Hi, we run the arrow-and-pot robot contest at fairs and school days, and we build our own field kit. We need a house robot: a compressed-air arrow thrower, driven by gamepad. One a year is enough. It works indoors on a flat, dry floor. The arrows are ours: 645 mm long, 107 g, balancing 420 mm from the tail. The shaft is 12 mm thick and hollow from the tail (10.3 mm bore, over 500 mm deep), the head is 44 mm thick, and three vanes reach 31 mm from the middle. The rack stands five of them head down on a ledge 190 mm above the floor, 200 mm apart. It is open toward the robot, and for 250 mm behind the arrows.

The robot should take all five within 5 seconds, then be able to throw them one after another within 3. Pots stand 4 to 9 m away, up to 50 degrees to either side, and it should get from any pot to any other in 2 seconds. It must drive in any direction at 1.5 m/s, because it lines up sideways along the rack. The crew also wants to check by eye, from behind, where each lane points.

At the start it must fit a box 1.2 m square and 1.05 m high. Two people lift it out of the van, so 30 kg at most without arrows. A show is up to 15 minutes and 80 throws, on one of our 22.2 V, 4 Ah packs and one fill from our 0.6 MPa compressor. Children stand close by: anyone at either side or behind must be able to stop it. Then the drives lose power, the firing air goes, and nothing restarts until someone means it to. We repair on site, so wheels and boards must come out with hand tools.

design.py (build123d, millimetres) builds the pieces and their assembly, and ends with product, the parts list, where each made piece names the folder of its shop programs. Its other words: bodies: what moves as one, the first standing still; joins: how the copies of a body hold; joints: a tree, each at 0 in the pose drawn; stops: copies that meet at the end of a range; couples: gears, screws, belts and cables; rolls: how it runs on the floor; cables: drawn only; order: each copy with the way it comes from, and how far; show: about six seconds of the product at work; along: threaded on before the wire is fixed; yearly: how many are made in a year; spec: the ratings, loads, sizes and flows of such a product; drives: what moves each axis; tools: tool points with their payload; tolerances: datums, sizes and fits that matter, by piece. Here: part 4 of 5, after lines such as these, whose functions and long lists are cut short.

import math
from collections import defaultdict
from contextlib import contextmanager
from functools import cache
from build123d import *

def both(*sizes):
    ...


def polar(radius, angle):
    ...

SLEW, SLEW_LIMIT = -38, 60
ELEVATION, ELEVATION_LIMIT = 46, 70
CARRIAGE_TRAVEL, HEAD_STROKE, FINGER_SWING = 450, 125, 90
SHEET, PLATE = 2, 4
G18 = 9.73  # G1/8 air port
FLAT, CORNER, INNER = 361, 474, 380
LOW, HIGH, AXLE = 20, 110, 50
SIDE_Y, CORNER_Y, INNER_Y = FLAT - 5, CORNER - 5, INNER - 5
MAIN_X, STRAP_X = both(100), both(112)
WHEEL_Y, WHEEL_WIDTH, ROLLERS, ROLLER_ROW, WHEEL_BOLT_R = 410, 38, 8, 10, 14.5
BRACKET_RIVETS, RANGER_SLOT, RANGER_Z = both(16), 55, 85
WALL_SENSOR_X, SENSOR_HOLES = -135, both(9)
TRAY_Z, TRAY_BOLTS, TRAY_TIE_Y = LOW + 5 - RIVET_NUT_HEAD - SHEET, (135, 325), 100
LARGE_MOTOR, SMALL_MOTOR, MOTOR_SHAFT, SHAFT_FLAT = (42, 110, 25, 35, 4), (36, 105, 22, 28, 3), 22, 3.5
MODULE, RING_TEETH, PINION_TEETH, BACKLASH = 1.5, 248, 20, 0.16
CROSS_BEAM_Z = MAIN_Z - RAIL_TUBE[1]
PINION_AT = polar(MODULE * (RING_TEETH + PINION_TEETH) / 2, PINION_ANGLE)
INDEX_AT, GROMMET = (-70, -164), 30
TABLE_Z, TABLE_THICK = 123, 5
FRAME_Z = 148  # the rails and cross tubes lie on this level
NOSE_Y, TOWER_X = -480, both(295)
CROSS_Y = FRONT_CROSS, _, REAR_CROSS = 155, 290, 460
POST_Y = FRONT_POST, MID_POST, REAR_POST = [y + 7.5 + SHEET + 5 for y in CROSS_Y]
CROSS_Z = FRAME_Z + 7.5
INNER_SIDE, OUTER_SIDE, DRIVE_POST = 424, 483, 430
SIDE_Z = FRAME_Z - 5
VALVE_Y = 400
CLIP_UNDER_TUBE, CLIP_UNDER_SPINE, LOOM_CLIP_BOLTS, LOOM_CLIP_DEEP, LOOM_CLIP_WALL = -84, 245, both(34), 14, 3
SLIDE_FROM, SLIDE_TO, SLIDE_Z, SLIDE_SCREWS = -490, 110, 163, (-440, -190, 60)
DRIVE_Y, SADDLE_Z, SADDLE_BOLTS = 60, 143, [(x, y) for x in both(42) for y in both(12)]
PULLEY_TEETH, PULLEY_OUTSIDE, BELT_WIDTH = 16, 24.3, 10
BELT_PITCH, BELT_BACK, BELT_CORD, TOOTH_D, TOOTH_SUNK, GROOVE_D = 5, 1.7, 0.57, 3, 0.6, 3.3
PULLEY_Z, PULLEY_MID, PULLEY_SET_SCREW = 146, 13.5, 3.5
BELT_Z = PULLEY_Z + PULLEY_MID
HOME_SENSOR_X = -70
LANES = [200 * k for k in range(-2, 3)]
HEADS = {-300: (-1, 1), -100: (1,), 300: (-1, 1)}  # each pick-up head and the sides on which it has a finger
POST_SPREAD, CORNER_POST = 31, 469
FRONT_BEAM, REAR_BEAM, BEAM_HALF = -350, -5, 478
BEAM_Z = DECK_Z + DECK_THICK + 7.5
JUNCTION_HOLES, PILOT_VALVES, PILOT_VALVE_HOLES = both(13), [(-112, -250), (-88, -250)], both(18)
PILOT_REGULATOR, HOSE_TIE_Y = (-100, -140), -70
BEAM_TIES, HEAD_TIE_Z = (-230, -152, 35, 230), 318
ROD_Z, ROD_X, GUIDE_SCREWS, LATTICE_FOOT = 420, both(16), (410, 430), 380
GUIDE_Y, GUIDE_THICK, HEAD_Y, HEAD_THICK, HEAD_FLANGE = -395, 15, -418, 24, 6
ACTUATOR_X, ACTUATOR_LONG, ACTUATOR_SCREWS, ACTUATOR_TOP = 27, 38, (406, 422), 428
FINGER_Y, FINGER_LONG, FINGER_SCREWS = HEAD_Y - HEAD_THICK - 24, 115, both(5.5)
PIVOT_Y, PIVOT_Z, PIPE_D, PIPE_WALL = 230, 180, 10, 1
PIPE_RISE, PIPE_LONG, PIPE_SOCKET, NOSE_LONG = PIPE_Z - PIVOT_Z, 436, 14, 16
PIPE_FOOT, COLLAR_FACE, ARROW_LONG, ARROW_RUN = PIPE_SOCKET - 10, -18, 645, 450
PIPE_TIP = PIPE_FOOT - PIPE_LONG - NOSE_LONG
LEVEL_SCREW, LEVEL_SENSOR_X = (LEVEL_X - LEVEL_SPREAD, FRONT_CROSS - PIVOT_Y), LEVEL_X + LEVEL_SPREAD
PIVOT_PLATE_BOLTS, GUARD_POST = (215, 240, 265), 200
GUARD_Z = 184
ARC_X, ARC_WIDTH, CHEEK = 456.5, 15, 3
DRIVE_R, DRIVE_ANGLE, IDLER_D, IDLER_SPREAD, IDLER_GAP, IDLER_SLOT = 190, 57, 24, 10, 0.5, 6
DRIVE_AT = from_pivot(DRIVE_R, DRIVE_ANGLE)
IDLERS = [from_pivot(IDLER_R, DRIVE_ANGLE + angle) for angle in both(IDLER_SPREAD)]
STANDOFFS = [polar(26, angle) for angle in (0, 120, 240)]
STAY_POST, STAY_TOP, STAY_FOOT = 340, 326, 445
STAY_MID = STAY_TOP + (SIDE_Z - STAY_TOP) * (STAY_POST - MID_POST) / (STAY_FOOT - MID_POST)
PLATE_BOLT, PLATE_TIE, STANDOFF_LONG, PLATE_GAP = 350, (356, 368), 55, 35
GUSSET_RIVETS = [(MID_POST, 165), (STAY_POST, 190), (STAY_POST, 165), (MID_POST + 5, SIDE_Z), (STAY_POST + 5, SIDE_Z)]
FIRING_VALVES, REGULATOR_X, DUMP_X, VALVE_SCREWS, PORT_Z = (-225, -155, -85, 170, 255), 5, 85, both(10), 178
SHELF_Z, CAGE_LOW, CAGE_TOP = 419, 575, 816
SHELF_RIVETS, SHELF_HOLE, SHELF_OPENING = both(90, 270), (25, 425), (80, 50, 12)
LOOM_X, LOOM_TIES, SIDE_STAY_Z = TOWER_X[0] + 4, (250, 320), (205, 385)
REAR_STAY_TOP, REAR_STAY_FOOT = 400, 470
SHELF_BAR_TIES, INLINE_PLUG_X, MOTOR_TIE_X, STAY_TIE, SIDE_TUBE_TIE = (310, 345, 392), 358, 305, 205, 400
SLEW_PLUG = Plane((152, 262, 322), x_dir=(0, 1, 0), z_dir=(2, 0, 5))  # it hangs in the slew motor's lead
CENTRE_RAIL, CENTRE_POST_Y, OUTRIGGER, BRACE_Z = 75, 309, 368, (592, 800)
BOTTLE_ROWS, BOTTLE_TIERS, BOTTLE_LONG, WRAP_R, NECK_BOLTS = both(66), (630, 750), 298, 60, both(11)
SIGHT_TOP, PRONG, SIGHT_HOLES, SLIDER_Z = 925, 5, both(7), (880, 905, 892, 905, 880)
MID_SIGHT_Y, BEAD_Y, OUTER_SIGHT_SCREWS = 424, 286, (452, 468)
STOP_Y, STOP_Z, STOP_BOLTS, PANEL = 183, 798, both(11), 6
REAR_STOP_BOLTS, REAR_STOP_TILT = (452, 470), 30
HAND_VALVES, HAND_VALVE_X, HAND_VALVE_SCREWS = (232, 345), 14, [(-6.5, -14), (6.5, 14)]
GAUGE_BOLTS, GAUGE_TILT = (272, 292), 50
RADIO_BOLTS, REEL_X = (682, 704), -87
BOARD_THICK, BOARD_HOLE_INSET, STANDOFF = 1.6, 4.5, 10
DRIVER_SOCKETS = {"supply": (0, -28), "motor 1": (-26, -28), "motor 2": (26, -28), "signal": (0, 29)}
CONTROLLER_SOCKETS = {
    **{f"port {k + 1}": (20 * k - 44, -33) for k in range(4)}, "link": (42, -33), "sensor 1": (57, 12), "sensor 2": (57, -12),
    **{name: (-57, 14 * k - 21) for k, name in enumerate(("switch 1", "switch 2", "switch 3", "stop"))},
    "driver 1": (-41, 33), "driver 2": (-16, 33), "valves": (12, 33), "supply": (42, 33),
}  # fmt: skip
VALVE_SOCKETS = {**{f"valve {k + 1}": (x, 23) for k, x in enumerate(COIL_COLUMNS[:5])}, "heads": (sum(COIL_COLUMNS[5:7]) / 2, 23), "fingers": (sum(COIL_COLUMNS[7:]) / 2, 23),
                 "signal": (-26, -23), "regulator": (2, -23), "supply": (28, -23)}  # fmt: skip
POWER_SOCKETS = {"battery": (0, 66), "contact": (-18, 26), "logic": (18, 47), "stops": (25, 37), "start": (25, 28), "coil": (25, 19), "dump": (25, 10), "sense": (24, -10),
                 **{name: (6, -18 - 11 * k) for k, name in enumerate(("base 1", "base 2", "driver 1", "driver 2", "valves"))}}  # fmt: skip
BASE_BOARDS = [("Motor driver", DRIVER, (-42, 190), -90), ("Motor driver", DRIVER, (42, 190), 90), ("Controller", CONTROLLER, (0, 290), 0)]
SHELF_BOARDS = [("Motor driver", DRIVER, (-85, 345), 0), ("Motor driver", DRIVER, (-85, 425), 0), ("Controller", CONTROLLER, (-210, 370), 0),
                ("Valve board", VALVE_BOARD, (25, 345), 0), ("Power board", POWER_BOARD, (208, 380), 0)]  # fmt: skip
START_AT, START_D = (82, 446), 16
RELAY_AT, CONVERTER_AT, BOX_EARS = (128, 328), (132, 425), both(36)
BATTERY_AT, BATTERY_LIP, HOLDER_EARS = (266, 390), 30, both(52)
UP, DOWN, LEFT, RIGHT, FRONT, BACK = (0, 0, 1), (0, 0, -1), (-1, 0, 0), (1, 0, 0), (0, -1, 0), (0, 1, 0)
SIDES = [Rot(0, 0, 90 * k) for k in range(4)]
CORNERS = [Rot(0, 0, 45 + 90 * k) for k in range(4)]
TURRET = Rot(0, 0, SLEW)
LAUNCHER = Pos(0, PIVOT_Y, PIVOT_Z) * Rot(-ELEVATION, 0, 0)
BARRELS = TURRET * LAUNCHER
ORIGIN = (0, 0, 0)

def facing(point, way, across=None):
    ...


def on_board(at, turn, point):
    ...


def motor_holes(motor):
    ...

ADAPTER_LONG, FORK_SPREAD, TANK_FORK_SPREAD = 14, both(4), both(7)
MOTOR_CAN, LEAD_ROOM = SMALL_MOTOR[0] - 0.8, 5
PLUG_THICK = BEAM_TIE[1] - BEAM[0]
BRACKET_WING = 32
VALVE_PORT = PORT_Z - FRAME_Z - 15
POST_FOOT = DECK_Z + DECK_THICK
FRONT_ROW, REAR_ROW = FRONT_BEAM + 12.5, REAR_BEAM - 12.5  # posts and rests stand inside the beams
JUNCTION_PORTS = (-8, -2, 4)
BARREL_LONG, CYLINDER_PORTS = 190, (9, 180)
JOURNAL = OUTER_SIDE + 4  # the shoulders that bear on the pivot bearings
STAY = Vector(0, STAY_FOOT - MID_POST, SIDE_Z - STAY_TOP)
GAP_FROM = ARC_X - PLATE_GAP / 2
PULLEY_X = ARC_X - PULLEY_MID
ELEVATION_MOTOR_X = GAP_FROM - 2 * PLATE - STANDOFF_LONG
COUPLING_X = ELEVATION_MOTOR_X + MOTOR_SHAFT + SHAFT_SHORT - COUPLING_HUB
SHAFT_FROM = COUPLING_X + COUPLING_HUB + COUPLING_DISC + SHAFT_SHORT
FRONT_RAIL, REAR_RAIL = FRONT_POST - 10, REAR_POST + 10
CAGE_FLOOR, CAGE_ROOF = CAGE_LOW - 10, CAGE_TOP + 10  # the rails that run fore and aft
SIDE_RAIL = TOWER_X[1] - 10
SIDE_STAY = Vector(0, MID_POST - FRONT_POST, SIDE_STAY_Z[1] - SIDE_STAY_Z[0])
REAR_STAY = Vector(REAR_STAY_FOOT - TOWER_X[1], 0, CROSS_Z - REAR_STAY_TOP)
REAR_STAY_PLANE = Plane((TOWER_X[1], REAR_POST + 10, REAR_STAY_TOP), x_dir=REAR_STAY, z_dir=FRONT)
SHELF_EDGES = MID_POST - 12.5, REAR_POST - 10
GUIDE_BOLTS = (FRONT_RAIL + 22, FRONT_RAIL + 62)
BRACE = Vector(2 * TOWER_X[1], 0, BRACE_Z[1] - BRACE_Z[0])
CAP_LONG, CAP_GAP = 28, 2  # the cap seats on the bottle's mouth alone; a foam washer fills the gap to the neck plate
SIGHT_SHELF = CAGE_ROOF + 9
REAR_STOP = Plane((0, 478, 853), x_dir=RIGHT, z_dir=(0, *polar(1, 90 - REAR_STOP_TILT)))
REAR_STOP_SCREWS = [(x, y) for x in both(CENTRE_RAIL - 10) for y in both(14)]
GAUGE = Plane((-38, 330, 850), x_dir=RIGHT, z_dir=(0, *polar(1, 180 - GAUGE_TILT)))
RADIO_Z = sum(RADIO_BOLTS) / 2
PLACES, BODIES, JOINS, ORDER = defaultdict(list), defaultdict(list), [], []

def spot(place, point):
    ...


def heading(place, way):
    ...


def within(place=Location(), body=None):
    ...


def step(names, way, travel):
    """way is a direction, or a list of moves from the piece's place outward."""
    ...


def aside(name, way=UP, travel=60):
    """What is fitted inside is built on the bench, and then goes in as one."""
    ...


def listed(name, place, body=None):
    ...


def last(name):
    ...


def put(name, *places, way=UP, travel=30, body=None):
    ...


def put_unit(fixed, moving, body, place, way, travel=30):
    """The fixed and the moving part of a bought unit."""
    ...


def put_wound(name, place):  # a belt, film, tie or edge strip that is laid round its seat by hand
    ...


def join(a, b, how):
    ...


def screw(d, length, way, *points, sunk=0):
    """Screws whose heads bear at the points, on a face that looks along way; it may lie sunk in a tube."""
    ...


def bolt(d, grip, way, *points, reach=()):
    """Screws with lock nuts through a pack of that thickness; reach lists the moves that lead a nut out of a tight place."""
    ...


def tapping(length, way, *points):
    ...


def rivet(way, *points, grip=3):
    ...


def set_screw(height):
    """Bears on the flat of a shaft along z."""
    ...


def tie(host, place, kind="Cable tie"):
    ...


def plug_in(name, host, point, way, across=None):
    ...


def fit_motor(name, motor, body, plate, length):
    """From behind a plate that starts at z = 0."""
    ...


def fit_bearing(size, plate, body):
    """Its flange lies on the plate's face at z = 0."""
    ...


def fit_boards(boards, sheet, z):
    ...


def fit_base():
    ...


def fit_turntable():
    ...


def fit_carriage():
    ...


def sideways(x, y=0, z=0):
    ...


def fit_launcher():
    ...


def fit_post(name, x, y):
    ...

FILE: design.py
def fit_elevation_drive():
    outside, pulley = OUTER_SIDE + 5, "elevation pulley"
    fit_post("Inner drive post", DRIVE_POST, MID_POST)
    put("Outer drive post", Pos(OUTER_SIDE, MID_POST, 0))
    put("Stay post", Pos(OUTER_SIDE, STAY_POST, 0))
    put("Stay gusset", Pos(outside, 0, 0), way=RIGHT)
    rivet(RIGHT, *[(outside + SHEET, *at) for at in GUSSET_RIVETS])
    inner, outer = GAP_FROM - PLATE, GAP_FROM + PLATE_GAP
    standoffs = [(DRIVE_AT[0] + y, DRIVE_AT[1] + z) for y, z in STANDOFFS]
    with aside("elevation drive", UP, 160):
        put("Drive plate", Pos(inner, 0, 0))
        with within(sideways(GAP_FROM, *DRIVE_AT)):
            fit_bearing("F688", "Drive plate", pulley)
        put("Motor spacer", *[sideways(inner - STANDOFF_LONG, *at) for at in standoffs], way=LEFT)
        screw(3, 12, RIGHT, *[(GAP_FROM, *at) for at in standoffs])
        with within(body=pulley), aside("elevation pulley", RIGHT, 50):
            put("Pulley shaft", sideways(SHAFT_FROM, *DRIVE_AT))
            with within(sideways(PULLEY_X, *DRIVE_AT)):
                put("Pulley", Location(), way=DOWN, travel=70)
                set_screw(PULLEY_SET_SCREW)
        join("Bearing F688 inner ring", "Pulley shaft", "press")
        for k, at in enumerate(IDLERS):
            put_unit("Arc idler sleeve", "Arc idler", f"arc idler {k + 1}", sideways(ARC_X, *at), RIGHT)
        put_wound("Elevation belt", sideways(ARC_X, PIVOT_Y, PIVOT_Z) * Rot(0, 0, DRIVE_ANGLE - 90))
        put("Plate spacer", sideways(GAP_FROM, *PLATE_TIE), way=RIGHT)
        screw(3, 12, LEFT, (inner, *PLATE_TIE))
        with aside("outer drive plate", RIGHT):
            put("Drive plate", Pos(outer, 0, 0))
            with within(facing((outer, *DRIVE_AT), LEFT)):
                fit_bearing("F688", "Drive plate", pulley)
        join("Bearing F688 inner ring", "Pulley shaft", "press")
        screw(3, 12, RIGHT, (outer + PLATE, *PLATE_TIE))
        bolt(4, PLATE_GAP + 2 * PLATE, LEFT, *[(inner, *at) for at in IDLERS])
        put("Coupling", sideways(COUPLING_X, *DRIVE_AT), way=LEFT, body=pulley)
        join("Coupling", "Pulley shaft", "clamp")
        with within(sideways(ELEVATION_MOTOR_X, *DRIVE_AT)):
            with aside("elevation motor", DOWN):
                put("Elevation motor plate", Location())
                fit_motor("Elevation", SMALL_MOTOR, pulley, PLATE, 10)
            screw(3, 12, DOWN, *[(*at, 0) for at in STANDOFFS])
        join("Coupling", "Elevation motor shaft", "clamp")
        tie("Elevation motor", sideways(MOTOR_TIE_X, *DRIVE_AT), "Motor tie")
    bolt(3, 10 + PLATE, LEFT, *[(DRIVE_POST - 5, MID_POST, z) for z in (STAY_TOP, PLATE_BOLT)], reach=[(0, -40, 40)])
    bolt(3, 10 + PLATE, RIGHT, (outside, MID_POST, PLATE_BOLT))
    put("Stay", facing((outside + 5, MID_POST, STAY_TOP), RIGHT, STAY), way=RIGHT)
    bolt(3, 20 + PLATE, RIGHT, (outside + 10, MID_POST, STAY_TOP), reach=[(0, -40, 40)])
    bolt(3, 20 + PLATE, RIGHT, (outside + 10, STAY_POST, STAY_MID), reach=[(0, 60, 0)])
    bolt(3, 20, RIGHT, (outside + 10, STAY_FOOT, SIDE_Z))
    put("Guard post", Pos(outside + 5, GUARD_POST, 0), way=RIGHT)
    bolt(3, 20, RIGHT, (outside + 10, GUARD_POST, SIDE_Z))
    put("Encoder guard", Pos(outside, GUARD_POST, GUARD_Z), way=RIGHT)
    bolt(3, 20, RIGHT, (outside + 20, GUARD_POST, GUARD_Z + 10), reach=[(0, -80, 0)])
    bolt(3, 20, RIGHT, (outside + 10, MID_POST, GUARD_Z + 10), reach=[(0, 20, 0), (0, 0, 30), (0, 200, 0)])
    tie("Outer side tube", facing((OUTER_SIDE, SIDE_TUBE_TIE, SIDE_Z - 5), FRONT, RIGHT), "Post tie")


def fit_shelf():
    top = SHELF_Z + SHEET
    put("Shelf bar", Pos(0, SHELF_EDGES[0], SHELF_Z - 7.5), way=FRONT)
    bolt(3, 25, FRONT, *[(x, SHELF_EDGES[0] - 7.5, SHELF_Z - 7.5) for x in (*TOWER_X, DRIVE_POST, OUTER_SIDE)])
    put("Shelf rail", Pos(0, SHELF_EDGES[1], SHELF_Z - 5), way=FRONT)
    bolt(3, 20, BACK, *[(x, REAR_POST + 5, SHELF_Z - 5) for x in TOWER_X])
    with aside("shelf", UP, 420):
        put("Shelf", Pos(0, 0, SHELF_Z))
        put_wound("Edge trim", Pos(*SHELF_HOLE, SHELF_Z))
        fit_boards(SHELF_BOARDS, "Shelf", SHELF_Z)
        put("Start button", Pos(*START_AT, top))
        put("Start button nut", facing((*START_AT, SHELF_Z), DOWN), way=DOWN)
        put("Stop relay", Pos(*RELAY_AT, top))
        put("Logic converter", Pos(*CONVERTER_AT, top))
        put("Battery holder", Pos(*BATTERY_AT, top))
        ears = [(x + offset, y) for x, y in (RELAY_AT, CONVERTER_AT) for offset in BOX_EARS] + [(BATTERY_AT[0], BATTERY_AT[1] + offset) for offset in HOLDER_EARS]
        bolt(3, 3 + SHEET, UP, *[(*at, top + 3) for at in ears])
    rivet(UP, *[(x, y, top) for x in SHELF_RIVETS for y in SHELF_EDGES])
    put("Inline plug", facing((INLINE_PLUG_X, SHELF_EDGES[0] - 7.5 - PLUG_THICK / 2, SHELF_Z - 7.5), RIGHT, UP), way=FRONT)
    for x in SHELF_BAR_TIES:
        tie("Shelf bar", facing((x, SHELF_EDGES[0] + 7.5, SHELF_Z - 7.5), RIGHT, UP), "Beam tie")
        if abs(x - INLINE_PLUG_X) < 20:
            join("Beam tie", "Inline plug", "tie")
    put("Slew plug", Location(SLEW_PLUG), way=FRONT, travel=10)


def fit_stop_button():
    """Through a panel whose front lies on z = 0."""
    step([listed("Stop button head", Location()), listed("Stop button knob", Location())], UP, 20)
    put("Stop button contacts", Location(), way=DOWN, travel=15)


def fit_slider(x, y, z):
    put("Sight slider", Pos(x, y, z), travel=SIGHT_TOP - z + 10)
    tapping(13, LEFT, (x - 25, y - PRONG / 2, z))


def fit_sights():
    roof = CAGE_ROOF + 5
    put("Front sight", *[Pos(x, FRONT_RAIL, CAGE_TOP) for x in LANES[1:4]])
    bolt(3, 15, FRONT, *[(x + offset, FRONT_RAIL - 10, CAGE_TOP) for x in LANES[1:4] for offset in SIGHT_HOLES])
    put("Outer front sight", *[Pos(side * OUTRIGGER, BEAD_Y, CAGE_ROOF) * Rot(0, 0, 90 - 90 * side) for side in (-1, 1)])
    bolt(3, 15, UP, *[(x, BEAD_Y + offset, roof + 5) for x in both(OUTRIGGER) for offset in SIGHT_HOLES])
    for x, z in zip(LANES, SLIDER_Z):
        if abs(x) < OUTRIGGER:
            y = (REAR_RAIL if x else MID_SIGHT_Y) - 5
            put("Rear sight", Pos(x, y, 0), way=FRONT)
            bolt(3, 18, FRONT, *[(x + offset, y - 8, CAGE_TOP) for offset in SIGHT_HOLES])
        else:
            y, rail = REAR_POST + 4, math.copysign(OUTRIGGER, x)
            with aside(f"outer sight {x}"):
                put("Right sight bracket" if x > 0 else "Left sight bracket", Pos(rail, 0, 0))
                put("Outer rear sight", Pos(x, y, 0))
                tapping(13, DOWN, *[(x + offset, REAR_POST, roof) for offset in SIGHT_HOLES])
            bolt(3, SIGHT_SHELF - roof + 10, UP, *[(rail, along, SIGHT_SHELF) for along in OUTER_SIGHT_SCREWS])
        fit_slider(x, y, z)


def fit_roof():
    roof = CAGE_ROOF + 5
    put("Top front rail", Pos(0, FRONT_RAIL, CAGE_TOP))
    for name, x in (("Top centre rail", CENTRE_RAIL), ("Top side rail", SIDE_RAIL), ("Outrigger", OUTRIGGER)):
        put(name, *[Pos(place, 0, CAGE_ROOF) for place in both(x)])
    put("Top rear rail", Pos(0, REAR_RAIL, CAGE_TOP), way=DOWN)
    put("Sight bar", Pos(0, MID_SIGHT_Y, CAGE_TOP), way=DOWN)
    bolt(3, 20, UP, *[(x, y, roof) for x in both(CENTRE_RAIL, SIDE_RAIL, OUTRIGGER) for y in (FRONT_RAIL, REAR_RAIL)], *[(x, MID_SIGHT_Y, roof) for x in both(CENTRE_RAIL)])
    fit_sights()
    for name, y, fitting, side in zip(("Fill", "Shut-off"), HAND_VALVES, ("Fill coupler", "Blanking plug"), (1, -1)):
        with within(Pos(0, y, CAGE_ROOF - 5)):
            with aside(f"{name} valve", DOWN):
                put("Valve strap", Pos(0, 0, -SHEET))
                step([listed(f"{name} {part}", Pos(HAND_VALVE_X, 0, 0)) for part in ("valve", "knob")], UP, 30)
                screw(3, 8, DOWN, *[(HAND_VALVE_X + u, v, -SHEET) for u, v in HAND_VALVE_SCREWS])
                plug_in(fitting, f"{name} valve", (HAND_VALVE_X, 27 * side, 11), (0, side, 0), UP)
                if name == "Fill":
                    plug_in("Tank fork", "Fill valve", (HAND_VALVE_X, 0, -14), DOWN, RIGHT)
                    for branch, x in zip(("Gauge reducer", "Relief valve"), TANK_FORK_SPREAD):
                        plug_in(branch, "Tank fork", (HAND_VALVE_X + x, 0, -14 - ADAPTER_LONG), DOWN)
            bolt(3, 10 + SHEET, UP, *[(x, 0, 10) for x in both(CENTRE_RAIL)])
    with aside("gauge"):
        put("Gauge bracket", Location())
        with within(Location(GAUGE)):
            step([listed(name, Location()) for name in ("Pressure gauge", "Gauge display")], UP, 30)
            screw(3, 10, DOWN, *[(x, 8, -4) for x in both(14)])
    bolt(3, 14, UP, *[(-CENTRE_RAIL, y, roof + 4) for y in GAUGE_BOLTS])
    for side in (-1, 1):
        outward = (side, 0, 0)
        put("Rear stop bracket", Pos(side * (CENTRE_RAIL - 10), 0, 0))
        bolt(3, 20, (-side, 0, 0), *[(side * (CENTRE_RAIL - 15), y, CAGE_ROOF) for y in REAR_STOP_BOLTS])
        with within(facing((side * (OUTRIGGER + 5 + PANEL), STOP_Y, STOP_Z), outward, (0, side, 0))):
            put("Stop plate", Pos(0, 0, -PANEL))
            bolt(3, 10 + PANEL, UP, *[(x, CAGE_ROOF - STOP_Z, 0) for x in STOP_BOLTS])
            fit_stop_button()
    with within(Location(REAR_STOP) * Pos(0, 0, PANEL)):
        with aside("rear stop"):
            put("Rear stop plate", Pos(0, 0, -PANEL))
            fit_stop_button()
        tapping(13, UP, *REAR_STOP_SCREWS)
    put("Cord reel", facing((REEL_X, FRONT_RAIL - 5, CAGE_TOP - 31), FRONT, RIGHT), way=FRONT)
    bolt(3, 13, FRONT, (REEL_X, FRONT_RAIL - 8, CAGE_TOP))


def fit_tanks():
    for side in (-1, 1):
        outward, inward, plate = (side, 0, 0), (-side, 0, 0), CENTRE_RAIL - 5
        put("Centre post", Pos(side * (plate - 5), CENTRE_POST_Y, 0), way=inward)
        bolt(3, 20, outward, (side * (plate + 10), CENTRE_POST_Y, CAGE_FLOOR))
        put("Neck plate", *[Pos(side * (plate + PLATE / 2), CENTRE_POST_Y, z) for z in BOTTLE_TIERS], way=outward)
        bolt(3, 10 + PLATE, outward, *[(side * (plate + PLATE), CENTRE_POST_Y, z + offset) for z in BOTTLE_TIERS for offset in NECK_BOLTS])
        for z in BOTTLE_TIERS:
            for offset, name in zip(BOTTLE_ROWS, ("Blue bottle", "Amber bottle" if side > 0 else "Blue bottle")):
                y = CENTRE_POST_Y + offset
                with aside(f"bottle {side}, {y}, {z}", outward, 330):
                    put(name, place := facing((side * (plate + PLATE), y, z), outward))
                    put_wound("Bottle wrap", place)
                    join("Bottle wrap", name, "glue")  # taped
                put("Neck washer", facing((side * plate, y, z), inward), way=inward, travel=17)
                put("Bottle cap", facing((side * plate, y, z), inward), way=inward, travel=17)
                put("Hose tee", facing((side * (plate - CAP_LONG), y, z), inward, UP), way=inward, travel=7)


def fit_tower():
    for name, y in zip(("Front post", "Mid post", "Rear post"), POST_Y):
        for x in TOWER_X:
            fit_post(name, x, y)
    for side in (-1, 1):
        outward = (side, 0, 0)
        put("Side stay", facing((side * (TOWER_X[1] + 10), FRONT_POST, SIDE_STAY_Z[0]), outward, SIDE_STAY), way=[(2 * side, 0, 0), (0, 0, 680)])
        bolt(3, 20, (-side, 0, 0), (side * (TOWER_X[1] - 5), FRONT_POST, SIDE_STAY_Z[0]), reach=[(0, -40, 40)])
        bolt(3, 20, outward, (side * (TOWER_X[1] + 15), MID_POST, SIDE_STAY_Z[1]))
    for z in LOOM_TIES:
        put_wound("Cable tie", Pos(LOOM_X, MID_POST + 5, z) * Rot(0, 0, 180))
        JOINS.append([last("Cable tie"), "Mid post-1", "tie"])
    fit_shelf()
    put("Stay packer", facing((REAR_STAY_FOOT, REAR_CROSS + 7.5, CROSS_Z), BACK), way=BACK)
    with within(Location(REAR_STAY_PLANE)):
        put("Rear stay", Location(), way=DOWN)
        bolt(3, 20, DOWN, (0, 0, -5))
        bolt(3, 35 + SHEET, DOWN, (REAR_STAY.length, 0, -5), reach=[(-60, 0, 0)])
        tie("Rear stay", facing((STAY_TIE, -5, 0), RIGHT, DOWN), "Post tie")
    for side in (-1, 1):
        put("Low side rail", Pos(side * SIDE_RAIL, 0, CAGE_FLOOR), way=(-side, 0, 0))
        bolt(3, 20, (side, 0, 0), *[(side * (SIDE_RAIL + 15), y, CAGE_FLOOR) for y in POST_Y])
    for y, way in ((FRONT_RAIL, FRONT), (REAR_RAIL, BACK)):
        put("Low cross rail", Pos(0, y, CAGE_LOW), way=way)
        bolt(3, 20, way, *[(x, y + 5 * way[1], CAGE_LOW) for x in TOWER_X])
    put("Low centre rail", *[Pos(x, 0, CAGE_FLOOR) for x in both(CENTRE_RAIL)], way=BACK, travel=340)
    bolt(3, 20, UP, *[(x, y, CAGE_LOW + 5) for x in both(CENTRE_RAIL) for y in (FRONT_RAIL, REAR_RAIL)])
    put("Hose guide", Pos(-CENTRE_RAIL - 13, 0, 0), way=LEFT)
    bolt(3, 18, RIGHT, *[(5 - CENTRE_RAIL, y, CAGE_FLOOR) for y in GUIDE_BOLTS])
    for face, rise in ((-1, -1), (1, 1)):
        start = Vector(TOWER_X[0], FRONT_POST + face * (5 + SHEET / 2), BRACE_Z[rise < 0])
        along = Vector(BRACE.X, 0, rise * BRACE.Z)
        put("Cross brace", facing(start, BACK, along), way=(0, face, 0), travel=10)
        bolt(3, 10 + SHEET, FRONT, *[(end.X, FRONT_POST - 5 - SHEET * (face < 0), end.Z) for end in (start, start + along)])
    with within(Pos(TOWER_X[0], FRONT_POST - 5, RADIO_Z)):
        with aside("radio", FRONT):
            put("Radio plate", Location())
            put("Radio receiver", Location(), way=BACK)
            screw(3, 10, FRONT, *[(x, -PLATE, 0) for x in (-40, -14)])
        bolt(3, 10 + PLATE, FRONT, *[(0, -PLATE, z - RADIO_Z) for z in RADIO_BOLTS])
    fit_tanks()
    with aside("roof", UP, 80):
        fit_roof()
    for y, way in ((FRONT_RAIL, FRONT), (REAR_RAIL, BACK)):
        bolt(3, 20, way, *[(x, y + 5 * way[1], CAGE_TOP) for x in TOWER_X])
    for side, inward in ((-1, 53), (1, -20)):
        bolt(3, 20, (side, 0, 0), (side * (CENTRE_RAIL + 5), CENTRE_POST_Y, CAGE_ROOF), reach=[(inward, 0, 0), (0, 0, 120)])
    put("Battery", Pos(*BATTERY_AT, SHELF_Z + SHEET + 3), way=[(0, 0, BATTERY_LIP - 2), (0, 140, 0)])
    join("Battery", "Battery holder", "rests")


def load_arrows():
    for k, x in enumerate(LANES):
        with within(LAUNCHER * facing((x, COLLAR_FACE, PIPE_RISE), FRONT, RIGHT), f"arrow {k + 1}"):
            parts = [listed("Arrow shaft", Location()), listed("Arrow head", Location())]
            step(parts + [listed("Arrow vane", Rot(0, 0, angle)) for angle in (90, 210, 330)], UP, ARROW_RUN)


fit_base()
with within(TURRET, "turret"):
    fit_turntable()
    with within(body="carriage"):
        fit_carriage()
    fit_launcher()
    fit_elevation_drive()
    fit_tower()
    load_arrows()

# ---------------------------------------------------------------- Axes
def joint(name, kind, on, place, at, axis, **more):
    return {"name": name, "type": kind, "on": on, "moves": more.pop("moves", name), "at": spot(place, at), "axis": heading(place, axis), **more}


WHEELS = [f"wheel {k + 1}" for k in range(len(CORNERS))]
FINGERS = [(f"head {k + 1}", x + side * ACTUATOR_X, side) for k, (x, sides) in enumerate(HEADS.items()) for side in sides]
JOINTS = [
    *[joint(wheel, "hinge", "base", corner, (0, -WHEEL_Y - WHEEL_WIDTH / 2, AXLE), FRONT) for wheel, corner in zip(WHEELS, CORNERS)],
    joint("slew", "hinge", "base", TURRET, (0, 0, TABLE_Z - 6), UP, moves="turret", range=[-SLEW_LIMIT - SLEW, SLEW_LIMIT - SLEW]),
    joint("slew pinion", "hinge", "turret", TURRET, (*PINION_AT, TABLE_Z), UP),
    joint("carriage", "slide", "turret", TURRET, (0, REAR_BEAM, SLIDE_Z), FRONT, range=[0, CARRIAGE_TRAVEL]),
    joint("carriage pulley", "hinge", "turret", TURRET, (0, DRIVE_Y, BELT_Z), UP),
    joint("carriage idler", "hinge", "turret", TURRET, (0, NOSE_Y, BELT_Z), UP),
    *[joint(f"head {k + 1}", "slide", "carriage", TURRET, (x, GUIDE_Y, ROD_Z), FRONT, range=[0, HEAD_STROKE]) for k, x in enumerate(HEADS)],
    *[joint(f"finger {k + 1}", "hinge", head, TURRET, (x, FINGER_Y, ACTUATOR_TOP), (0, 0, -side), range=[0, FINGER_SWING]) for k, (head, x, side) in enumerate(FINGERS)],
    joint("elevation", "hinge", "turret", TURRET, (0, PIVOT_Y, PIVOT_Z), LEFT, moves="launcher", range=[-ELEVATION, ELEVATION_LIMIT - ELEVATION]),
    joint("elevation pulley", "hinge", "turret", TURRET, (ARC_X, *DRIVE_AT), LEFT),
    *[joint(f"arc idler {k + 1}", "hinge", "turret", TURRET, (ARC_X, *at), LEFT) for k, at in enumerate(IDLERS)],
    *[joint(f"arrow {k + 1}", "slide", "launcher", BARRELS, (x, COLLAR_FACE, PIPE_RISE), FRONT, range=[0, ARROW_RUN], comes_out=True, holds_by="load") for k, x in enumerate(LANES)],
]
COUPLES = [
    {"follows": "slew pinion", "drive": "slew", "ratio": RING_TEETH / PINION_TEETH, "between": ["Slew pinion-1", "Slew gear-1"]},
    {"follows": "carriage pulley", "drive": "carriage", "ratio": -360 / (PULLEY_TEETH * BELT_PITCH), "between": ["Pulley-1", "Belt clamp-1"], "belt": "Carriage belt-1"},  # the clamp rides on a straight run
    {"follows": "carriage idler", "drive": "carriage pulley", "between": ["Idler pulley-1", "Pulley-1"], "belt": "Carriage belt-1"},
    {"follows": "elevation pulley", "drive": "elevation", "between": ["Pulley-2", "Arc rim-1"], "belt": "Elevation belt-1"},  # one open belt in three lengths
    *[{"follows": f"arc idler {k}", "drive": "elevation", "between": [f"Arc idler-{k}", f"{end} belt end-1"], "friction": True} for k, end in ((1, "Rear"), (2, "Front"))],
]
STOPS = [
    *[{"joint": "carriage", "at": at, "between": ["Slide member-1", "Slide rail-1"]} for at in (0, CARRIAGE_TRAVEL)],
    *[{"joint": f"head {k}", "at": at, "between": [f"Cylinder rod-{k}", f"Cylinder barrel-{k}"]} for k in (1, 2, 3) for at in (0, HEAD_STROKE)],
    {"joint": "elevation", "at": -ELEVATION, "between": ["Level screw-1", "Front cross tube-1"]},
    *[{"joint": f"arrow {k}", "at": 0, "between": [f"Arrow shaft-{k}", f"Tail collar-{k}"]} for k in range(1, 6)],
]
# The air drives are rated at 0.4 MPa and peak at 0.6. Air holds a finger across its lane, and its spring swings it forward.
DRIVES = [
    *[{"joint": wheel, "by": [f"Wheel motor-{k + 1}", f"Wheel motor shaft-{k + 1}"], "rated": 1.8, "peak": 4, "speed": 2100} for k, wheel in enumerate(WHEELS)],
    {"joint": "slew", "by": ["Slew motor-1", "Slew motor shaft-1"], "rated": 14, "peak": 28, "speed": 90},
    {"joint": "carriage", "by": ["Carriage motor-1", "Carriage motor shaft-1"], "rated": 50, "peak": 100, "speed": 500},
    {"joint": "elevation", "by": ["Elevation motor-1", "Elevation motor shaft-1"], "rated": 10, "peak": 20, "speed": 45},
    *[{"joint": f"head {k}", "by": [f"Cylinder barrel-{k}", f"Cylinder rod-{k}"], "rated": 26, "peak": 39, "speed": 300} for k in (1, 2, 3)],
    *[{"joint": f"finger {k}", "by": [f"Rotary actuator-{k}", f"Actuator shaft-{k}"], "rated": 0.23, "peak": 0.35, "speed": 360} for k in range(1, 6)],
]
# Firing air from the hose elbow to the tip of the middle pipe; the five lanes are alike.
FLOWS = [{"of": "air", "bar": 5, "bore": 5, "in": spot(BARRELS, (0, 26, PIPE_RISE + 16)), "out": spot(BARRELS, (0, PIPE_TIP + 3, PIPE_RISE))}]


def together(prefix, count, value):
    return {f"{prefix} {k + 1}": value for k in range(count)}


SHOW = [
    {"move": {"slew": -SLEW, "elevation": -ELEVATION}, "seconds": 1.2},
    {"move": {"carriage": CARRIAGE_TRAVEL, **together("arrow", 5, CARRIAGE_TRAVEL), **together("finger", 5, FINGER_SWING), **together("head", 3, HEAD_STROKE)}, "seconds": 1.1},
    {"move": together("finger", 5, 0), "seconds": 0.3},
    {"move": together("head", 3, 0), "seconds": 0.5},
    {"move": {"carriage": 0, **together("arrow", 5, 0)}, "seconds": 1.1},
    {"move": {"roll": 400, "slew": 0, "elevation": 6}, "seconds": 1.3},
    *[{"move": {f"arrow {k}": ARROW_RUN}, "seconds": 0.2, "steady": True} for k in (3, 2, 4, 1, 5)],
]

# ---------------------------------------------------------------- Cables and hoses
# Battery, 22.2 V, 25 A lasting and 45 A for a moment -> power board, 30 A fuse. Behind a fuse of 3 A lie the logic converter and the stop chain.
# Stop chain: three stop buttons -> start button, bridged by a relay that holds itself. That relay opens the dump valve, tells the shelf
# controller (stop), and charges the drive rail through 10 ohm; the stop relay closes half a second or more later. A stop button drops
# both relays and the dump valve, and only the start button brings them back.
# Drive rail, 22.2 V (24 V on the boards), through the stop relay, with a fuse for each branch: two base drivers (15 A, leads of 1.5 mm2),
# shelf drivers 1 and 2 (7.5 and 3 A), valve board (3 A). Each bridge limits its own current, which gives the drives' peaks:
# wheels 8.5 A each, slew 3.1 A, carriage 3 A, elevation 1.2 A; 44 A with valves and logic.
# 5 V, 5 A from the logic converter: both controllers, which feed the encoders, the sensors and the radio. Each controller enables
# its drivers and valves by a line of its own: after a stop, or when the radio or the link is silent, they stay off until it is told anew.
# Base drivers 1 and 2: wheel motors 3, 4 and 1, 2. Base controller: wheel encoders on ports 1 to 4, distance sensors
# on sensor 1 and 2, wall sensor on switch 1. Their supplies and the serial link come down through the middle of the slew bearing;
# they unplug at the boards once the base tray is let down. A controller's link and valve sockets are JST PH, its other signal sockets JST XH.
# Shelf driver 1: carriage and slew motors; shelf driver 2: elevation motor. Shelf controller: carriage, slew and pivot
# encoders on ports 1 to 3, radio on port 4, the home sensors of slew, carriage and elevation on switch 1 to 3, pressure gauge on sensor 1.
# Each home sensor takes three cores: 5 V, signal and ground. The link lead crosses pins 1 and 2, so that each TX meets the other RX.
# The elevation is zeroed on its level screw, which is set so that the pipes lie on the line of the arrows in the rests.
# Valve board: firing valves on 1 to 5, two coils each for heads and fingers, and the pressure regulator, which it sets from 0 to 0.31 MPa.
# Air: fill coupler -> fill valve -> eight bottles, with the gauge and the relief valve of 0.6 MPa -> shut-off valve -> dump valve
# -> regulator and pick-up regulator. Without current the dump valve vents all that follows it, the heads' valve vents both ends
# of the cylinders, and the fingers' valve shuts: nothing moves.
# The fill valve is shut before the compressor is uncoupled. Opened with the coupler free, it empties the bottles without current.
# Regulator -> five firing valves -> pipes: 0.1 MPa throws an arrow about 5 m and 0.2 MPa about 10 m, on 0.2 litres of free air.
# At rest a firing valve vents its pipe, so that an arrow slides on without an air cushion.
# Pick-up regulator -> two valves -> junctions -> cylinders and finger actuators.
CABLES, FRAMES = [], {"base": Location(), "launcher": BARRELS}
WIRE = {"red": "#d02820 rubber", "black": "black rubber", "blue": "#2f8fd0 rubber", "white": "#e8e8e4 rubber", "yellow": "#ecd030 rubber", "grey": "#8e9092 rubber"}


def cable(d, colour, *way, bend=40, shift=ORIGIN):
    """Runs by rounded corners through points; a name among them changes to that body and its axes."""
    body, bodies, points = "turret", [], []
    for item in way:
        if isinstance(item, str):
            body = item
        else:
            bodies.append(body)
            points.append(Vector(spot(FRAMES.get(body, TURRET), Vector(item) + shift)))
    through = []
    for k, (start, end) in enumerate(zip(points, points[1:])):
        run, first, final = end - start, k == 0, k == len(points) - 2
        cut = min(bend / run.length, 0.95) if first or final or run.length > 2.2 * bend else 0.5
        stations = [(bodies[k], 0 if first else cut), (bodies[k + 1], 1 if final else 1 - cut)]
        for on, share in stations[: 1 if stations[0][1] == stations[1][1] else 2]:
            through.append([on, [round(v, 2) for v in start + run * share], [round(v, 4) for v in run.normalized()]])
    CABLES.append({"d": d, "finish": WIRE[colour], "through": through})


def pair(d, *way, bend=40):
    for side, colour in ((1, "red"), (-1, "black")):
        cable(d, colour, *way, bend=bend, shift=Vector(0.4, 0.35, 0.3) * side * d)


SOCKETS = {"Motor driver": DRIVER_SOCKETS, "Controller": CONTROLLER_SOCKETS, "Valve board": VALVE_SOCKETS, "Power board": POWER_SOCKETS}


def sockets(boards, sheet):
    """For each board, the way up out of a socket to a height."""
    top = sheet + STANDOFF + BOARD_THICK + 9
    return [lambda socket, high, name=name, at=at, turn=turn: [Vector(*on_board(at, turn, SOCKETS[name][socket]), z) for z in (top, high)] for name, _, at, turn in boards]


def into(way):
    return way[::-1]


base_driver_1, base_driver_2, base_controller = sockets(BASE_BOARDS, TRAY_Z)
driver_1, driver_2, controller, valve_board, power_board = sockets(SHELF_BOARDS, SHELF_Z)
SHELF_TOP, DROP_Y, DUCT_Z = SHELF_Z + SHEET, 272, 137


def on_box(at, x, y, top, high):
    return [(at[0] + x, at[1] + y, z) for z in (SHELF_TOP + top, high)]


def duct(k, start):
    """The k-th way of the loom: along the shelf's front edge, down the left middle post, and through the clips under the spine and the front cross tube."""
    x, y, high = CLIP_UNDER_TUBE + 5 * (k - 4.5), DROP_Y - 20 + 3 * k, 432 + 4 * (k % 4)
    post, tied, across, low = LOOM_X + 3.8 * (k % 4 - 1.5), MID_POST - 16 + 4 * (k // 4), CLIP_UNDER_SPINE + 4 * (k - 4.5), TABLE_Z - 6.5
    down = [(post, y, high + 22), (post, y, 395), (post, tied, 355), (post, tied, 215), (post, DROP_Y - 18 + 2 * k, 178), (post, DROP_Y - 18 + 2 * k, DUCT_Z)]
    return [(start, y, high), (post + 50, y, high + 22), *down, (-215, across, DUCT_Z), (-170, across, low), (-125, across, low), (x, across, low), (x, 190, DUCT_Z), (x, 120, DUCT_Z)]


def slew_centre(k, start):
    """Down through the grommet, with room to twist, and back along the tray under the carriage motor."""
    (x, y), lane, floor = polar(7, 60 * k), 3 * k - 7.5, TRAY_Z + SHEET + 1.6
    way = duct(9 - k, start)
    grommet = [(along, y, DUCT_Z + 3) for along in (way[-1][0], x - 26, x)] + [(x, y, z) for z in (DUCT_Z - 23, 95)]
    return [*way, *grommet, "base", (x, y, 64), (lane, y, floor), *[(lane, TRAY_TIE_Y + run, floor) for run in (-55, 0, 26)], (lane, TRAY_TIE_Y + 30, 66)]


def wire_shelf():
    pair(5, *on_box(BATTERY_AT, 0, 20, 103, 552), (225, 436, 545), *into(power_board("battery", 500)))
    for side in (-1, 1):
        cable(5, "red", *[point + (0, 3.6 * side, 6) for point in power_board("contact", 492)], *into(on_box(RELAY_AT, 18, 12 * side, 42, 498)))
    pair(2, *power_board("coil", 515), *into(on_box(RELAY_AT, -18, 0, 42, 515)))
    pair(2.5, *power_board("logic", 490), *into(on_box(CONVERTER_AT, 20, 0, 36, 490)))
    pair(2.5, *on_box(CONVERTER_AT, -20, 8, 36, 500), (-20, 440, 520), *into(controller("supply", 495)))
    hole = SHELF_HOLE[0] + 22, SHELF_HOLE[1] + 14
    pair(2, *power_board("start", 505), (120, 452, 505), (*hole, 478), (*hole, 365), (*START_AT, 365), (*START_AT, SHELF_TOP - 24), bend=30)
    cable(2.5, "white", *power_board("sense", 535), (-200, 391, 540), *into(controller("stop", 520)))
    pair(3, *power_board("driver 1", 480), (130, 290, 486), (-20, 296, 468), *into(driver_1("supply", 478)))
    pair(3, *power_board("driver 2", 474), (170, 372, 482), (60, 386, 488), *into(driver_2("supply", 484)))
    pair(2.5, *power_board("valves", 462), (160, 292, 458), (90, 294, 456), *into(valve_board("supply", 468)))
    cable(4, "blue", *controller("driver 1", 490), (-160, 385, 510), *into(driver_1("signal", 490)))
    cable(4, "blue", *controller("driver 2", 476), *into(driver_2("signal", 476)))
    cable(4, "white", *controller("valves", 505), (-90, 350, 530), *into(valve_board("signal", 500)))

def wire_turret():
    motor_foot, slew_top, pivot_x = SADDLE_Z - SMALL_MOTOR[1] + 8, TABLE_Z + TABLE_THICK + SMALL_MOTOR[1], JOURNAL + 1 + PLATE + 5
    reach = SMALL_MOTOR[0] / 2 - 1
    pair(2.5, *driver_1("motor 1", 470), *duct(3, -130), (-95, 14, DUCT_Z), (-46, 10, DUCT_Z - 4), (-40, 30, motor_foot), (-polar(reach, 45)[0], DRIVE_Y - polar(reach, 45)[1], motor_foot))
    cable(3, "blue", *controller("port 1", 480), (-200, 310, 476), *duct(2, -185), (-101, 6, DUCT_Z), (-56, 2, DUCT_Z - 4), (-50, DRIVE_Y, motor_foot), (-reach, DRIVE_Y, motor_foot))
    hanging = [(178, SLEW_PLUG.origin.Y, 452), *[SLEW_PLUG.from_local_coords((0, 0, run)) for run in (62, 0, -55)]]
    pair(2.5, *driver_1("motor 2", 466), (-20, DROP_Y + 6, 470), *hanging, *[(PINION_AT[0], PINION_AT[1] + 6, z) for z in (275, slew_top)], bend=25)
    cable(3, "white", *controller("port 2", 490), (-170, DROP_Y - 8, 480), (-60, 258, 350), (PINION_AT[0] - 6, PINION_AT[1], 310), (PINION_AT[0] - 6, PINION_AT[1], slew_top), bend=90)
    rear, bar, lying = ELEVATION_MOTOR_X - SMALL_MOTOR[1], (SHELF_EDGES[0] - 7.5 - PLUG_THICK / 2, SHELF_Z - 7.5), (DRIVE_AT[0], DRIVE_AT[1] + (MOTOR_CAN + LEAD_ROOM) / 2)
    turn = [(x, *bar) for x in (30, 250, 390, 418)] + [(418, bar[0], 385), (385, lying[0], 378), *[(MOTOR_TIE_X + x, *lying) for x in (40, -65)]]
    pair(2.5, *driver_2("motor 1", 468), (-20, 388, 474), (-26, DROP_Y + 6, 462), *turn, (MOTOR_TIE_X - 65, *DRIVE_AT), (rear, *DRIVE_AT), bend=20)
    stay = [REAR_STAY_PLANE.from_local_coords((run, 7.3, 0)) for run in (35, REAR_STAY.length - 22)]
    side = [(OUTER_SIDE + 2, REAR_CROSS, 176), *[(OUTER_SIDE, SIDE_TUBE_TIE + y, SIDE_Z + 7.3) for y in (26, 0, -26)], (504, 352, 152)]
    encoder = [(pivot_x + 8, 250, 128), (pivot_x, PIVOT_Y, 134), (pivot_x, PIVOT_Y, PIVOT_Z - 23)]
    cable(4, "grey", *controller("port 3", 476), (-190, 440, 476), *[(x, SHELF_EDGES[1] - 1, SHELF_TOP + 3.5) for x in (-160, 280, 318)], *stay, *side, *encoder, bend=20)
    edge = [(x, SHELF_EDGES[0] - 11, SHELF_TOP + 3) for x in (-120, 250)]
    sensor = [(LEVEL_SENSOR_X, FRONT_CROSS + y, z) for y, z in ((60, 148), (30, 170), (6, 170))]
    cable(3, "black", *controller("switch 3", 470), (-235, 310, 470), (-190, 290, 458), *edge, (282, 268, 420), (282, 268, 148), *sensor, bend=25)
    cable(3, "black", *controller("switch 1", 498), (-200, 320, 498), *duct(1, -195), (-107, -100, DUCT_Z + 3), (INDEX_AT[0], -135, DUCT_Z), (INDEX_AT[0], INDEX_AT[1] + 6, DUCT_Z))
    nose = [(-118, 100, DUCT_Z + 14), (-121, NOSE_Y + 70, DUCT_Z + 14), (-120, NOSE_Y, FRAME_Z + 8), (HOME_SENSOR_X - 14, NOSE_Y, FRAME_Z + 7)]
    home = [*controller("switch 2", 508), (-190, 340, 508), *duct(0, -185), *nose]
    pair(1.8, *home)
    cable(1.8, "black", *home, shift=(2, -2, 2.5))  # the sensor's signal core, beside its supply pair
    coil = DUMP_X + 11, VALVE_Y, FRAME_Z + 15 + 50
    hole = SHELF_HOLE[0] + 22, SHELF_HOLE[1] - 6
    pair(1.8, *power_board("dump", 484), (90, 388, 490), (*hole, 476), (*hole, 370), (coil[0] + 24, VALVE_Y + 10, 320), (coil[0] + 24, *coil[1:]), coil)
    for k, x in enumerate(FIRING_VALVES):
        hole, plug = (SHELF_HOLE[0] - 12 + 9 * k, SHELF_HOLE[1] + 4), (x + 25, VALVE_Y, FRAME_Z + 15 + 71)
        pair(1.8, *valve_board(f"valve {k + 1}", 466), (*hole, 468), (*hole, 385 - 8 * k), (x + 38, VALVE_Y + 10, 330), (x + 38, VALVE_Y, plug[2]), plug, bend=70)
    top = (REGULATOR_X, VALVE_Y + 10, FRAME_Z + 15 + 112)
    cable(4, "black", *valve_board("regulator", 482), (SHELF_HOLE[0] + 2, SHELF_HOLE[1] - 16, 486), (SHELF_HOLE[0] + 2, SHELF_HOLE[1] - 16, 370), Vector(top) + (0, 0, 45), top)


def wire_tower():
    post, contacts = TOWER_X[1] + 7, OUTRIGGER + 5 - 38
    down_post = lambda side: [(side * contacts, STOP_Y, STOP_Z - 6), (side * (contacts - 14), STOP_Y - 6, STOP_Z - 8), (side * post, FRONT_POST + 7, 755), (side * post, FRONT_POST + 7, 600), (side * (post + 6), FRONT_POST + 20, 548)]
    stops = power_board("stops", 530)
    cable(3, "yellow", *down_post(1), (250, 260, 545), *into(stops), bend=20, shift=(1.3, 0, 0))
    cable(3, "yellow", *down_post(-1), (-250, FRONT_POST + 10, 546), (200, FRONT_POST + 10, 546), *into(stops), bend=20, shift=(-1.3, 0, 0))
    for side in (-1, 1):
        rear = [REAR_STOP.from_local_coords((side * 6, 0, z)) for z in (-60, -38)]
        cable(3, "yellow", (side * contacts, STOP_Y, STOP_Z + 6), (side * (contacts - 20), STOP_Y, STOP_Z + 8), (side * 305, 215, 816), (side * 270, 440, 816), (side * 90, 446, 812), *rear, bend=20)
    radio = [(TOWER_X[0] - 27, FRONT_POST, RADIO_Z + z) for z in (14, 45)]
    cable(3, "red", *radio, (-post - 4, FRONT_POST + 12, RADIO_Z + 45), (-post - 4, FRONT_POST + 10, 540), (-260, 250, 500), *into(controller("port 4", 505)), bend=20)
    gauge = [GAUGE.from_local_coords((20, 0, 12)), GAUGE.from_local_coords((34, 0, 12))]
    cable(3, "grey", *gauge, (-6, 300, 800), (-6, 300, 545), *into(controller("sensor 1", 535)), bend=20)


def over_beams(side, lane):
    """From the boards forward, outside a main beam and over both cross beams."""
    x, high = side * (MAIN_X[1] + 16 + 5 * lane), CROSS_BEAM_Z + 12.5
    return [(x, 190, 66), (x, 155, high), (x, -155, high)]


def wire_base():
    for k, (outlet, driver, colours) in enumerate((("base 1", base_driver_1, ("red", "black")), ("base 2", base_driver_2, ("white", "blue")))):
        for side, colour in zip((1, -1), colours):
            lane = 2 * k + (side < 0)
            cable(3, colour, *[point + (2.5 * side, 0, 0) for point in power_board(outlet, 484 + 4 * lane)], (205, 290, 480), *slew_centre(lane, 190 - 10 * lane), *into([point + (0, 2.5 * side, 0) for point in driver("supply", 72)]))
    cable(3, "red", *on_box(CONVERTER_AT, -20, -8, 36, 510), (70, 300, 500), *slew_centre(4, 50), (4, 250, 72), *into(base_controller("supply", 76)))
    cable(3, "blue", *controller("link", 474), *slew_centre(5, -175), (0, 200, 64), *into(base_controller("link", 68)))
    for k, driver in enumerate((base_driver_1, base_driver_2)):
        cable(4, "blue", "base", *base_controller(f"driver {k + 1}", 76 - 8 * k), *into(driver("signal", 76 - 8 * k)))
    motors = [base_driver_2("motor 1", 68), base_driver_2("motor 2", 68), base_driver_1("motor 1", 68), base_driver_1("motor 2", 68)]
    for k, corner in enumerate(CORNERS):
        rear = [spot(corner, (0, LARGE_MOTOR[1] - INNER + y, AXLE)) for y in (40, 0)]
        hand, ahead = math.copysign(1, rear[0][0]), rear[0][1] < 0
        way = [(hand * 130, 164, 68), *[(hand * 140, y, CROSS_BEAM_Z + 13) for y in (125, -125)]] if ahead else []
        pair(3, "base", *motors[k], *way, *rear, bend=20)
        side = 1 if k % 2 else -1
        lead = [spot(corner, point) for point in ((0, -468, AXLE + 23), (0, -468, 94), (side * 44, -467, 94), (side * 72, -410, 90), (side * 72, -330, 74))]
        way = [*into(over_beams(hand, 2)), (hand * 120, 250, 66)] if ahead else []
        cable(3, "red", "base", *lead, *way, *into(base_controller(f"port {4 - k}", 66 + 2 * k)), bend=20)
    for k, side in enumerate((SIDES[0], SIDES[3])):
        rear = [spot(side, (BRACKET_WING - 13, 10 - FLAT + RANGER_SLOT + y, RANGER_Z)) for y in (8, 45)]
        way = [(70, -225, 66), (116, -200, 66), *into(over_beams(1, 0)), (116, 295, 66)] if k == 0 else [(-200, 60, 86), (-180, 135, 86), (-118, 225, 72), (-60, 280, 74)]
        cable(4, "black", "base", *rear, *way, *into(base_controller(f"sensor {k + 1}", 72)), bend=25)
    cable(3, "black", "base", *[(WALL_SENSOR_X, y - SIDE_Y, HIGH - 12) for y in (6, 40)], *into(over_beams(-1, 0)), (-116, 269, 66), *into(base_controller("switch 1", 68)), bend=25)


def lay_tank_hoses():
    (front, rear), (low, high), x = [CENTRE_POST_Y + y for y in BOTTLE_ROWS], BOTTLE_TIERS, CENTRE_RAIL - 5 - CAP_LONG - 16
    (fill, shut_off), valve_z, under, over = HAND_VALVES, CAGE_ROOF + 6, low - 48, high + 46
    cable(8, "grey", *[(HAND_VALVE_X, fill - y, valve_z) for y in (27, 53)], (x, fill - 47, under), (x, front, under), (x, front, low - 18), bend=26)
    for y in (front, rear):
        for side in (-1, 1):
            cable(8, "grey", (side * x, y, low + 18), (side * x, y, high - 18))
        cable(8, "grey", (x, y, high + 18), (x, y, over), (-x, y, over), (-x, y, high + 18))
    cable(8, "grey", (-x, front, low - 18), (-x, front, under), (-x, rear, under), (-x, rear, low - 18))
    cable(8, "grey", (x, rear, low - 18), (x, rear, under), (x, rear - 56, under), (x, rear - 56, 700), (HAND_VALVE_X, shut_off, 770), (HAND_VALVE_X, shut_off, CAGE_ROOF - 19))
    branch = [(HAND_VALVE_X + TANK_FORK_SPREAD[0], fill, CAGE_ROOF - 19 - 2 * ADAPTER_LONG - z) for z in (0, 24)]
    cable(4, "white", *branch, (-4, 275, high + 5), (-46, 330, 790), (-46, 385, 795), (GAUGE.origin.X, 385, 828), *[GAUGE.from_local_coords((0, 0, z)) for z in (-32, -12)], bend=20)
    drop, inlet = (SHELF_HOLE[0] + 32, SHELF_HOLE[1] - 14), [(DUMP_X, VALVE_Y + 36, PORT_Z + z) for z in (110, 19)]
    cable(8, "white", *[(HAND_VALVE_X, shut_off + y, valve_z) for y in (27, 58)], (HAND_VALVE_X, shut_off + 62, 580), (*drop, 500), (*drop, 360), *inlet)
    cable(8, "white", *[(DUMP_X - x, VALVE_Y - 36, PORT_Z) for x in (19, 29)], *[(REGULATOR_X + x, VALVE_Y - 40, PORT_Z) for x in (28, 18)])


def lay_firing_hoses():
    ports = sorted((*FIRING_VALVES, REGULATOR_X))
    mouth = lambda x, side: (x + 18 * side, VALVE_Y + (36 if x in (ports[0], ports[-1]) else 40), PORT_Z)
    for left, right in zip(ports, ports[1:]):
        bow = [(left + 34, VALVE_Y + 40, PORT_Z), *[(DUMP_X + x, VALVE_Y + 52, PORT_Z) for x in both(16)], (right - 34, VALVE_Y + 40, PORT_Z)]
        cable(8, "white", mouth(left, 1), *(bow if left < DUMP_X < right else []), mouth(right, -1))
    for x, lane in zip(FIRING_VALVES, LANES):
        wide = abs(x - lane) > 100  # a short hose gets its slack from a taller arch
        root = [(lane, 26, PIPE_RISE + z) for z in (95 if wide else 58, 19)]
        arch = [] if wide else [(lane, VALVE_Y - 93, PORT_Z + 105)]
        cable(8, "white", *[(x, VALVE_Y - 36, PORT_Z + z) for z in (19, 105)], *arch, "launcher", *root, bend=90 if wide else 32)


def lay_carriage_hoses():
    x, y = PILOT_REGULATOR
    guide, ring = sum(GUIDE_BOLTS) / 2, Vector(x - 12, 30, 566)

    def hanging(k):
        """Through the hose guide and the noose of the reel's cord, in a loop that the carriage draws out, and under the tie on the deck."""
        slot = guide + 5.5 * (k - 1)
        way = [(-45, slot + 30, 545), (-60, slot, CAGE_FLOOR + 11), (-116 - 6 * k, slot, CAGE_FLOOR + 11), (-116 - 6 * k, 172, 552), ring + (6 * k - 6, 0, 0), ring + (6 * k - 6, -55, 0), ring + (6 * k - 6, -55, -58), (x + 6 * k - 6, 110, 450), (x + 6 * k - 6, 180, 280), "carriage"]
        return [*way, *[(x + 6 * k - 6, *at) for at in ((140, 200), (REAR_BEAM, 200), (HOSE_TIE_Y + 20, POST_FOOT + 16), (HOSE_TIE_Y - 10, POST_FOOT + 16))]]

    inlet = [(REGULATOR_X - ADAPTER_LONG - reach, VALVE_Y - 40, PORT_Z) for reach in (18, 46)]
    cable(6, "white", *inlet, (-45, 330, 300), (-40, DROP_Y - 10, 400), *hanging(1), (x, y + 14, POST_FOOT + 16), bend=60)
    cable(0.8, "black", (REEL_X, FRONT_RAIL - 10, CAGE_TOP - 48), *[ring + (u, 0, w) for u, w in ((0, 16), (-11, 2), (-9, -5), (9, -5), (11, 2), (0, 16))], bend=4)
    for k, ((u, v), socket) in enumerate(zip(PILOT_VALVES, ("heads", "fingers"))):
        side = 2 * k - 1
        cable(3, "black", *valve_board(socket, 512 + 5 * k), *hanging(2 * k), (x + 18 * side, y, 205), (u, v + 75, POST_FOOT + 12), (u, v + 50, POST_FOOT + 12), bend=60)
        cable(4, "white", "carriage", *[(x + FORK_SPREAD[k], y - ADAPTER_LONG - reach, POST_FOOT + 16) for reach in (14, 32)], (u, v + 50, 232), (u, v, 232), (u, v, POST_FOOT + 28))
    side_port, beam = BEAM_Z + 16.5, BEAM_Z + 11.7
    for k, (offset, ((u, v), port)) in enumerate(zip(JUNCTION_PORTS, ((PILOT_VALVES[1], -9), (PILOT_VALVES[0], -9), (PILOT_VALVES[0], 9)))):
        line, turn = FRONT_BEAM + offset, min(HEADS) - 68 + 5 * k
        cable(4, "white", "carriage", *[(u, v + port, z) for z in (POST_FOOT + 28, 240)], (-140, v + port - 12, 240), (-175, -278 - 5 * k, 186), (turn, -282 - 5 * k, 184), (turn, -320, side_port + 2), (turn, line, side_port + 2), (min(HEADS) - 9, line, side_port), bend=24)
        for left, right in zip(HEADS, list(HEADS)[1:]):
            lying = [(along, FRONT_BEAM + 1.6 + 0.7 * offset, beam) for along in (left + 50, right - 50)]
            cable(4, "white", "carriage", *[(left + reach, line, side_port) for reach in (9, 24)], *lying, *[(right - reach, line, side_port) for reach in (24, 9)], bend=12)
    for k, (head, fingers) in enumerate(HEADS.items()):
        branch = [[(head + 0.7 * offset, FRONT_BEAM + offset, z) for z in (BEAM_Z + 29.5, 260)] for offset in JUNCTION_PORTS]
        for way, port, side in zip(branch[1:], CYLINDER_PORTS, (1, -1)):
            tied = [(head + POST_SPREAD - 8, FRONT_ROW - 2.2 * side, HEAD_TIE_Z + z) for z in both(20)]
            cable(4, "white", "carriage", *way, *tied, *[(head, GUIDE_Y + port + side * reach, ROD_Z - 13.5) for reach in (36 if side > 0 else 80, 18)])
        for side in fingers:
            port = head + side * ACTUATOR_X, FINGER_Y + 10
            start = [Vector(point) + (FORK_SPREAD[side > 0], 0, ADAPTER_LONG) for point in branch[0]] if len(fingers) == 2 else branch[0]
            slack = [(head + side * 10, FRONT_BEAM - 12, 375), (head + side * 18, FRONT_BEAM - 55, 375), (head + side * 22, FRONT_BEAM - 60, 300)]
            cable(4, "white", "carriage", *start, *slack, f"head {k + 1}", (*port, 300), (*port, ACTUATOR_TOP - 39), bend=70)


for lay in (wire_shelf, wire_turret, wire_tower, wire_base, lay_tank_hoses, lay_firing_hoses, lay_carriage_hoses):
    lay()


# ---------------------------------------------------------------- Pieces
def tap(d, start, end, pitch=None, male=False):
    return {"male": male, "d": d, "pitch": pitch or {3: 0.5, 4: 0.7, 5: 0.8, 6: 1, G18: 0.907}[d], "from": list(start), "to": list(end)}


def taps(d, depth, way, *points):
    return [tap(d, tuple(Vector(point)), tuple(Vector(point) + Vector(way) * depth)) for point in points]


def made(material, finish, *names, threads=None):
    return {name: {"folder": name.lower().replace(" ", "_"), "material": material, "finish": finish, **({"threads": threads} if threads else {})} for name in names}


def bought(what, finish, material, grams, threads=None, **more):
    return {"bought": what, "finish": finish, "material": material, "grams": grams, **({"threads": threads} if threads else {}), **more}


def gear_motor(name, what, motor, grams, finish):
    return {
        f"{name} motor": bought(what, finish, STEEL, grams, taps(motor[4], 10, DOWN, *motor_holes(motor))),
        f"{name} motor shaft": bought(what, "steel", STEEL, 12),
    }


def hand_valve(name, what):
    return {
        f"{name} valve": bought(what, BLACK, "PBT-GF30", 26, taps(3, 8, UP, *HAND_VALVE_SCREWS)),
        f"{name} knob": bought(what, "#1fb583 plastic", "acetal (POM)", 4),
    }


def bearing(size, what, grams):
    return {f"Bearing {size} {ring} ring": bought(f"flanged ball bearing {what}", "steel", "bearing steel 100Cr6", grams * share) for ring, share in (("outer", 0.7), ("inner", 0.3))}


TUBE_ALLOY, SHEET_ALLOY, PLATE_ALLOY, STEEL, ACETAL = "aluminium 6063-T6", "aluminium 5052-H32", "aluminium 6061-T6", "steel C45", "acetal (POM)"
RED, BLUE, ORANGE, GREEN, WHITE, BLACK, GREY = (f"{colour} plastic" for colour in ("#ee3528", "#2a35a0", "#ff7f1c", "#62b546", "#eceef1", "#1c1c1e", "#9aa0a4"))
PORTS = taps(4, 8, UP, *[(x, 0) for x in VALVE_SCREWS]) + taps(G18, 10, BACK, (0, -24, VALVE_PORT)) + taps(G18, 10, FRONT, (0, 24, VALVE_PORT))
STEM = [tap(G18, ORIGIN, (0, 0, -6), male=True)]
NECK = [tap(28, (0, 0, -PLATE - CAP_GAP), (0, 0, -20), 3.2, True)]  # 28 mm drink-bottle thread
SLEW_BEARING, SLIDE, OMNI = "turntable bearing 300 x 240 x 12", "telescopic ball slide 20 x 16 x 600", "double omni wheel 100 mm"
CYLINDER, ACTUATOR = "air cylinder, double acting, bore 10, stroke 125, 0.6 MPa", "pneumatic rotary actuator 90 degrees, spring return, 0.35 N m at 0.6 MPa"
ENCODER, ARROW, ARC_BELT = "capacitive encoder 5 V, 2048 lines, bore 8", "contest arrow 645 mm, 107 g", "open toothed belt HTD 5M, 10 wide"
FILL, SHUT_OFF = "hand valve 2/2 with push-in ports 8 mm", "hand valve 3/2, venting, with push-in ports 8 mm"
FIRING, STOP = "solenoid valve 3/2, normally closed, venting, G1/8, 24 V 8 W", "emergency stop button 22 mm, normally closed, 24 V 3 A"
GAUGE_NAME, IDLER, ARC_IDLER = "digital pressure sensor 1 MPa, 5 V, with display", "idler pulley HTD 5M, 16 teeth, with ball bearings", "plain idler 24 x 11 with ball bearings"
START = "push button 16 mm, normally open, 24 V 3 A, with its nut"
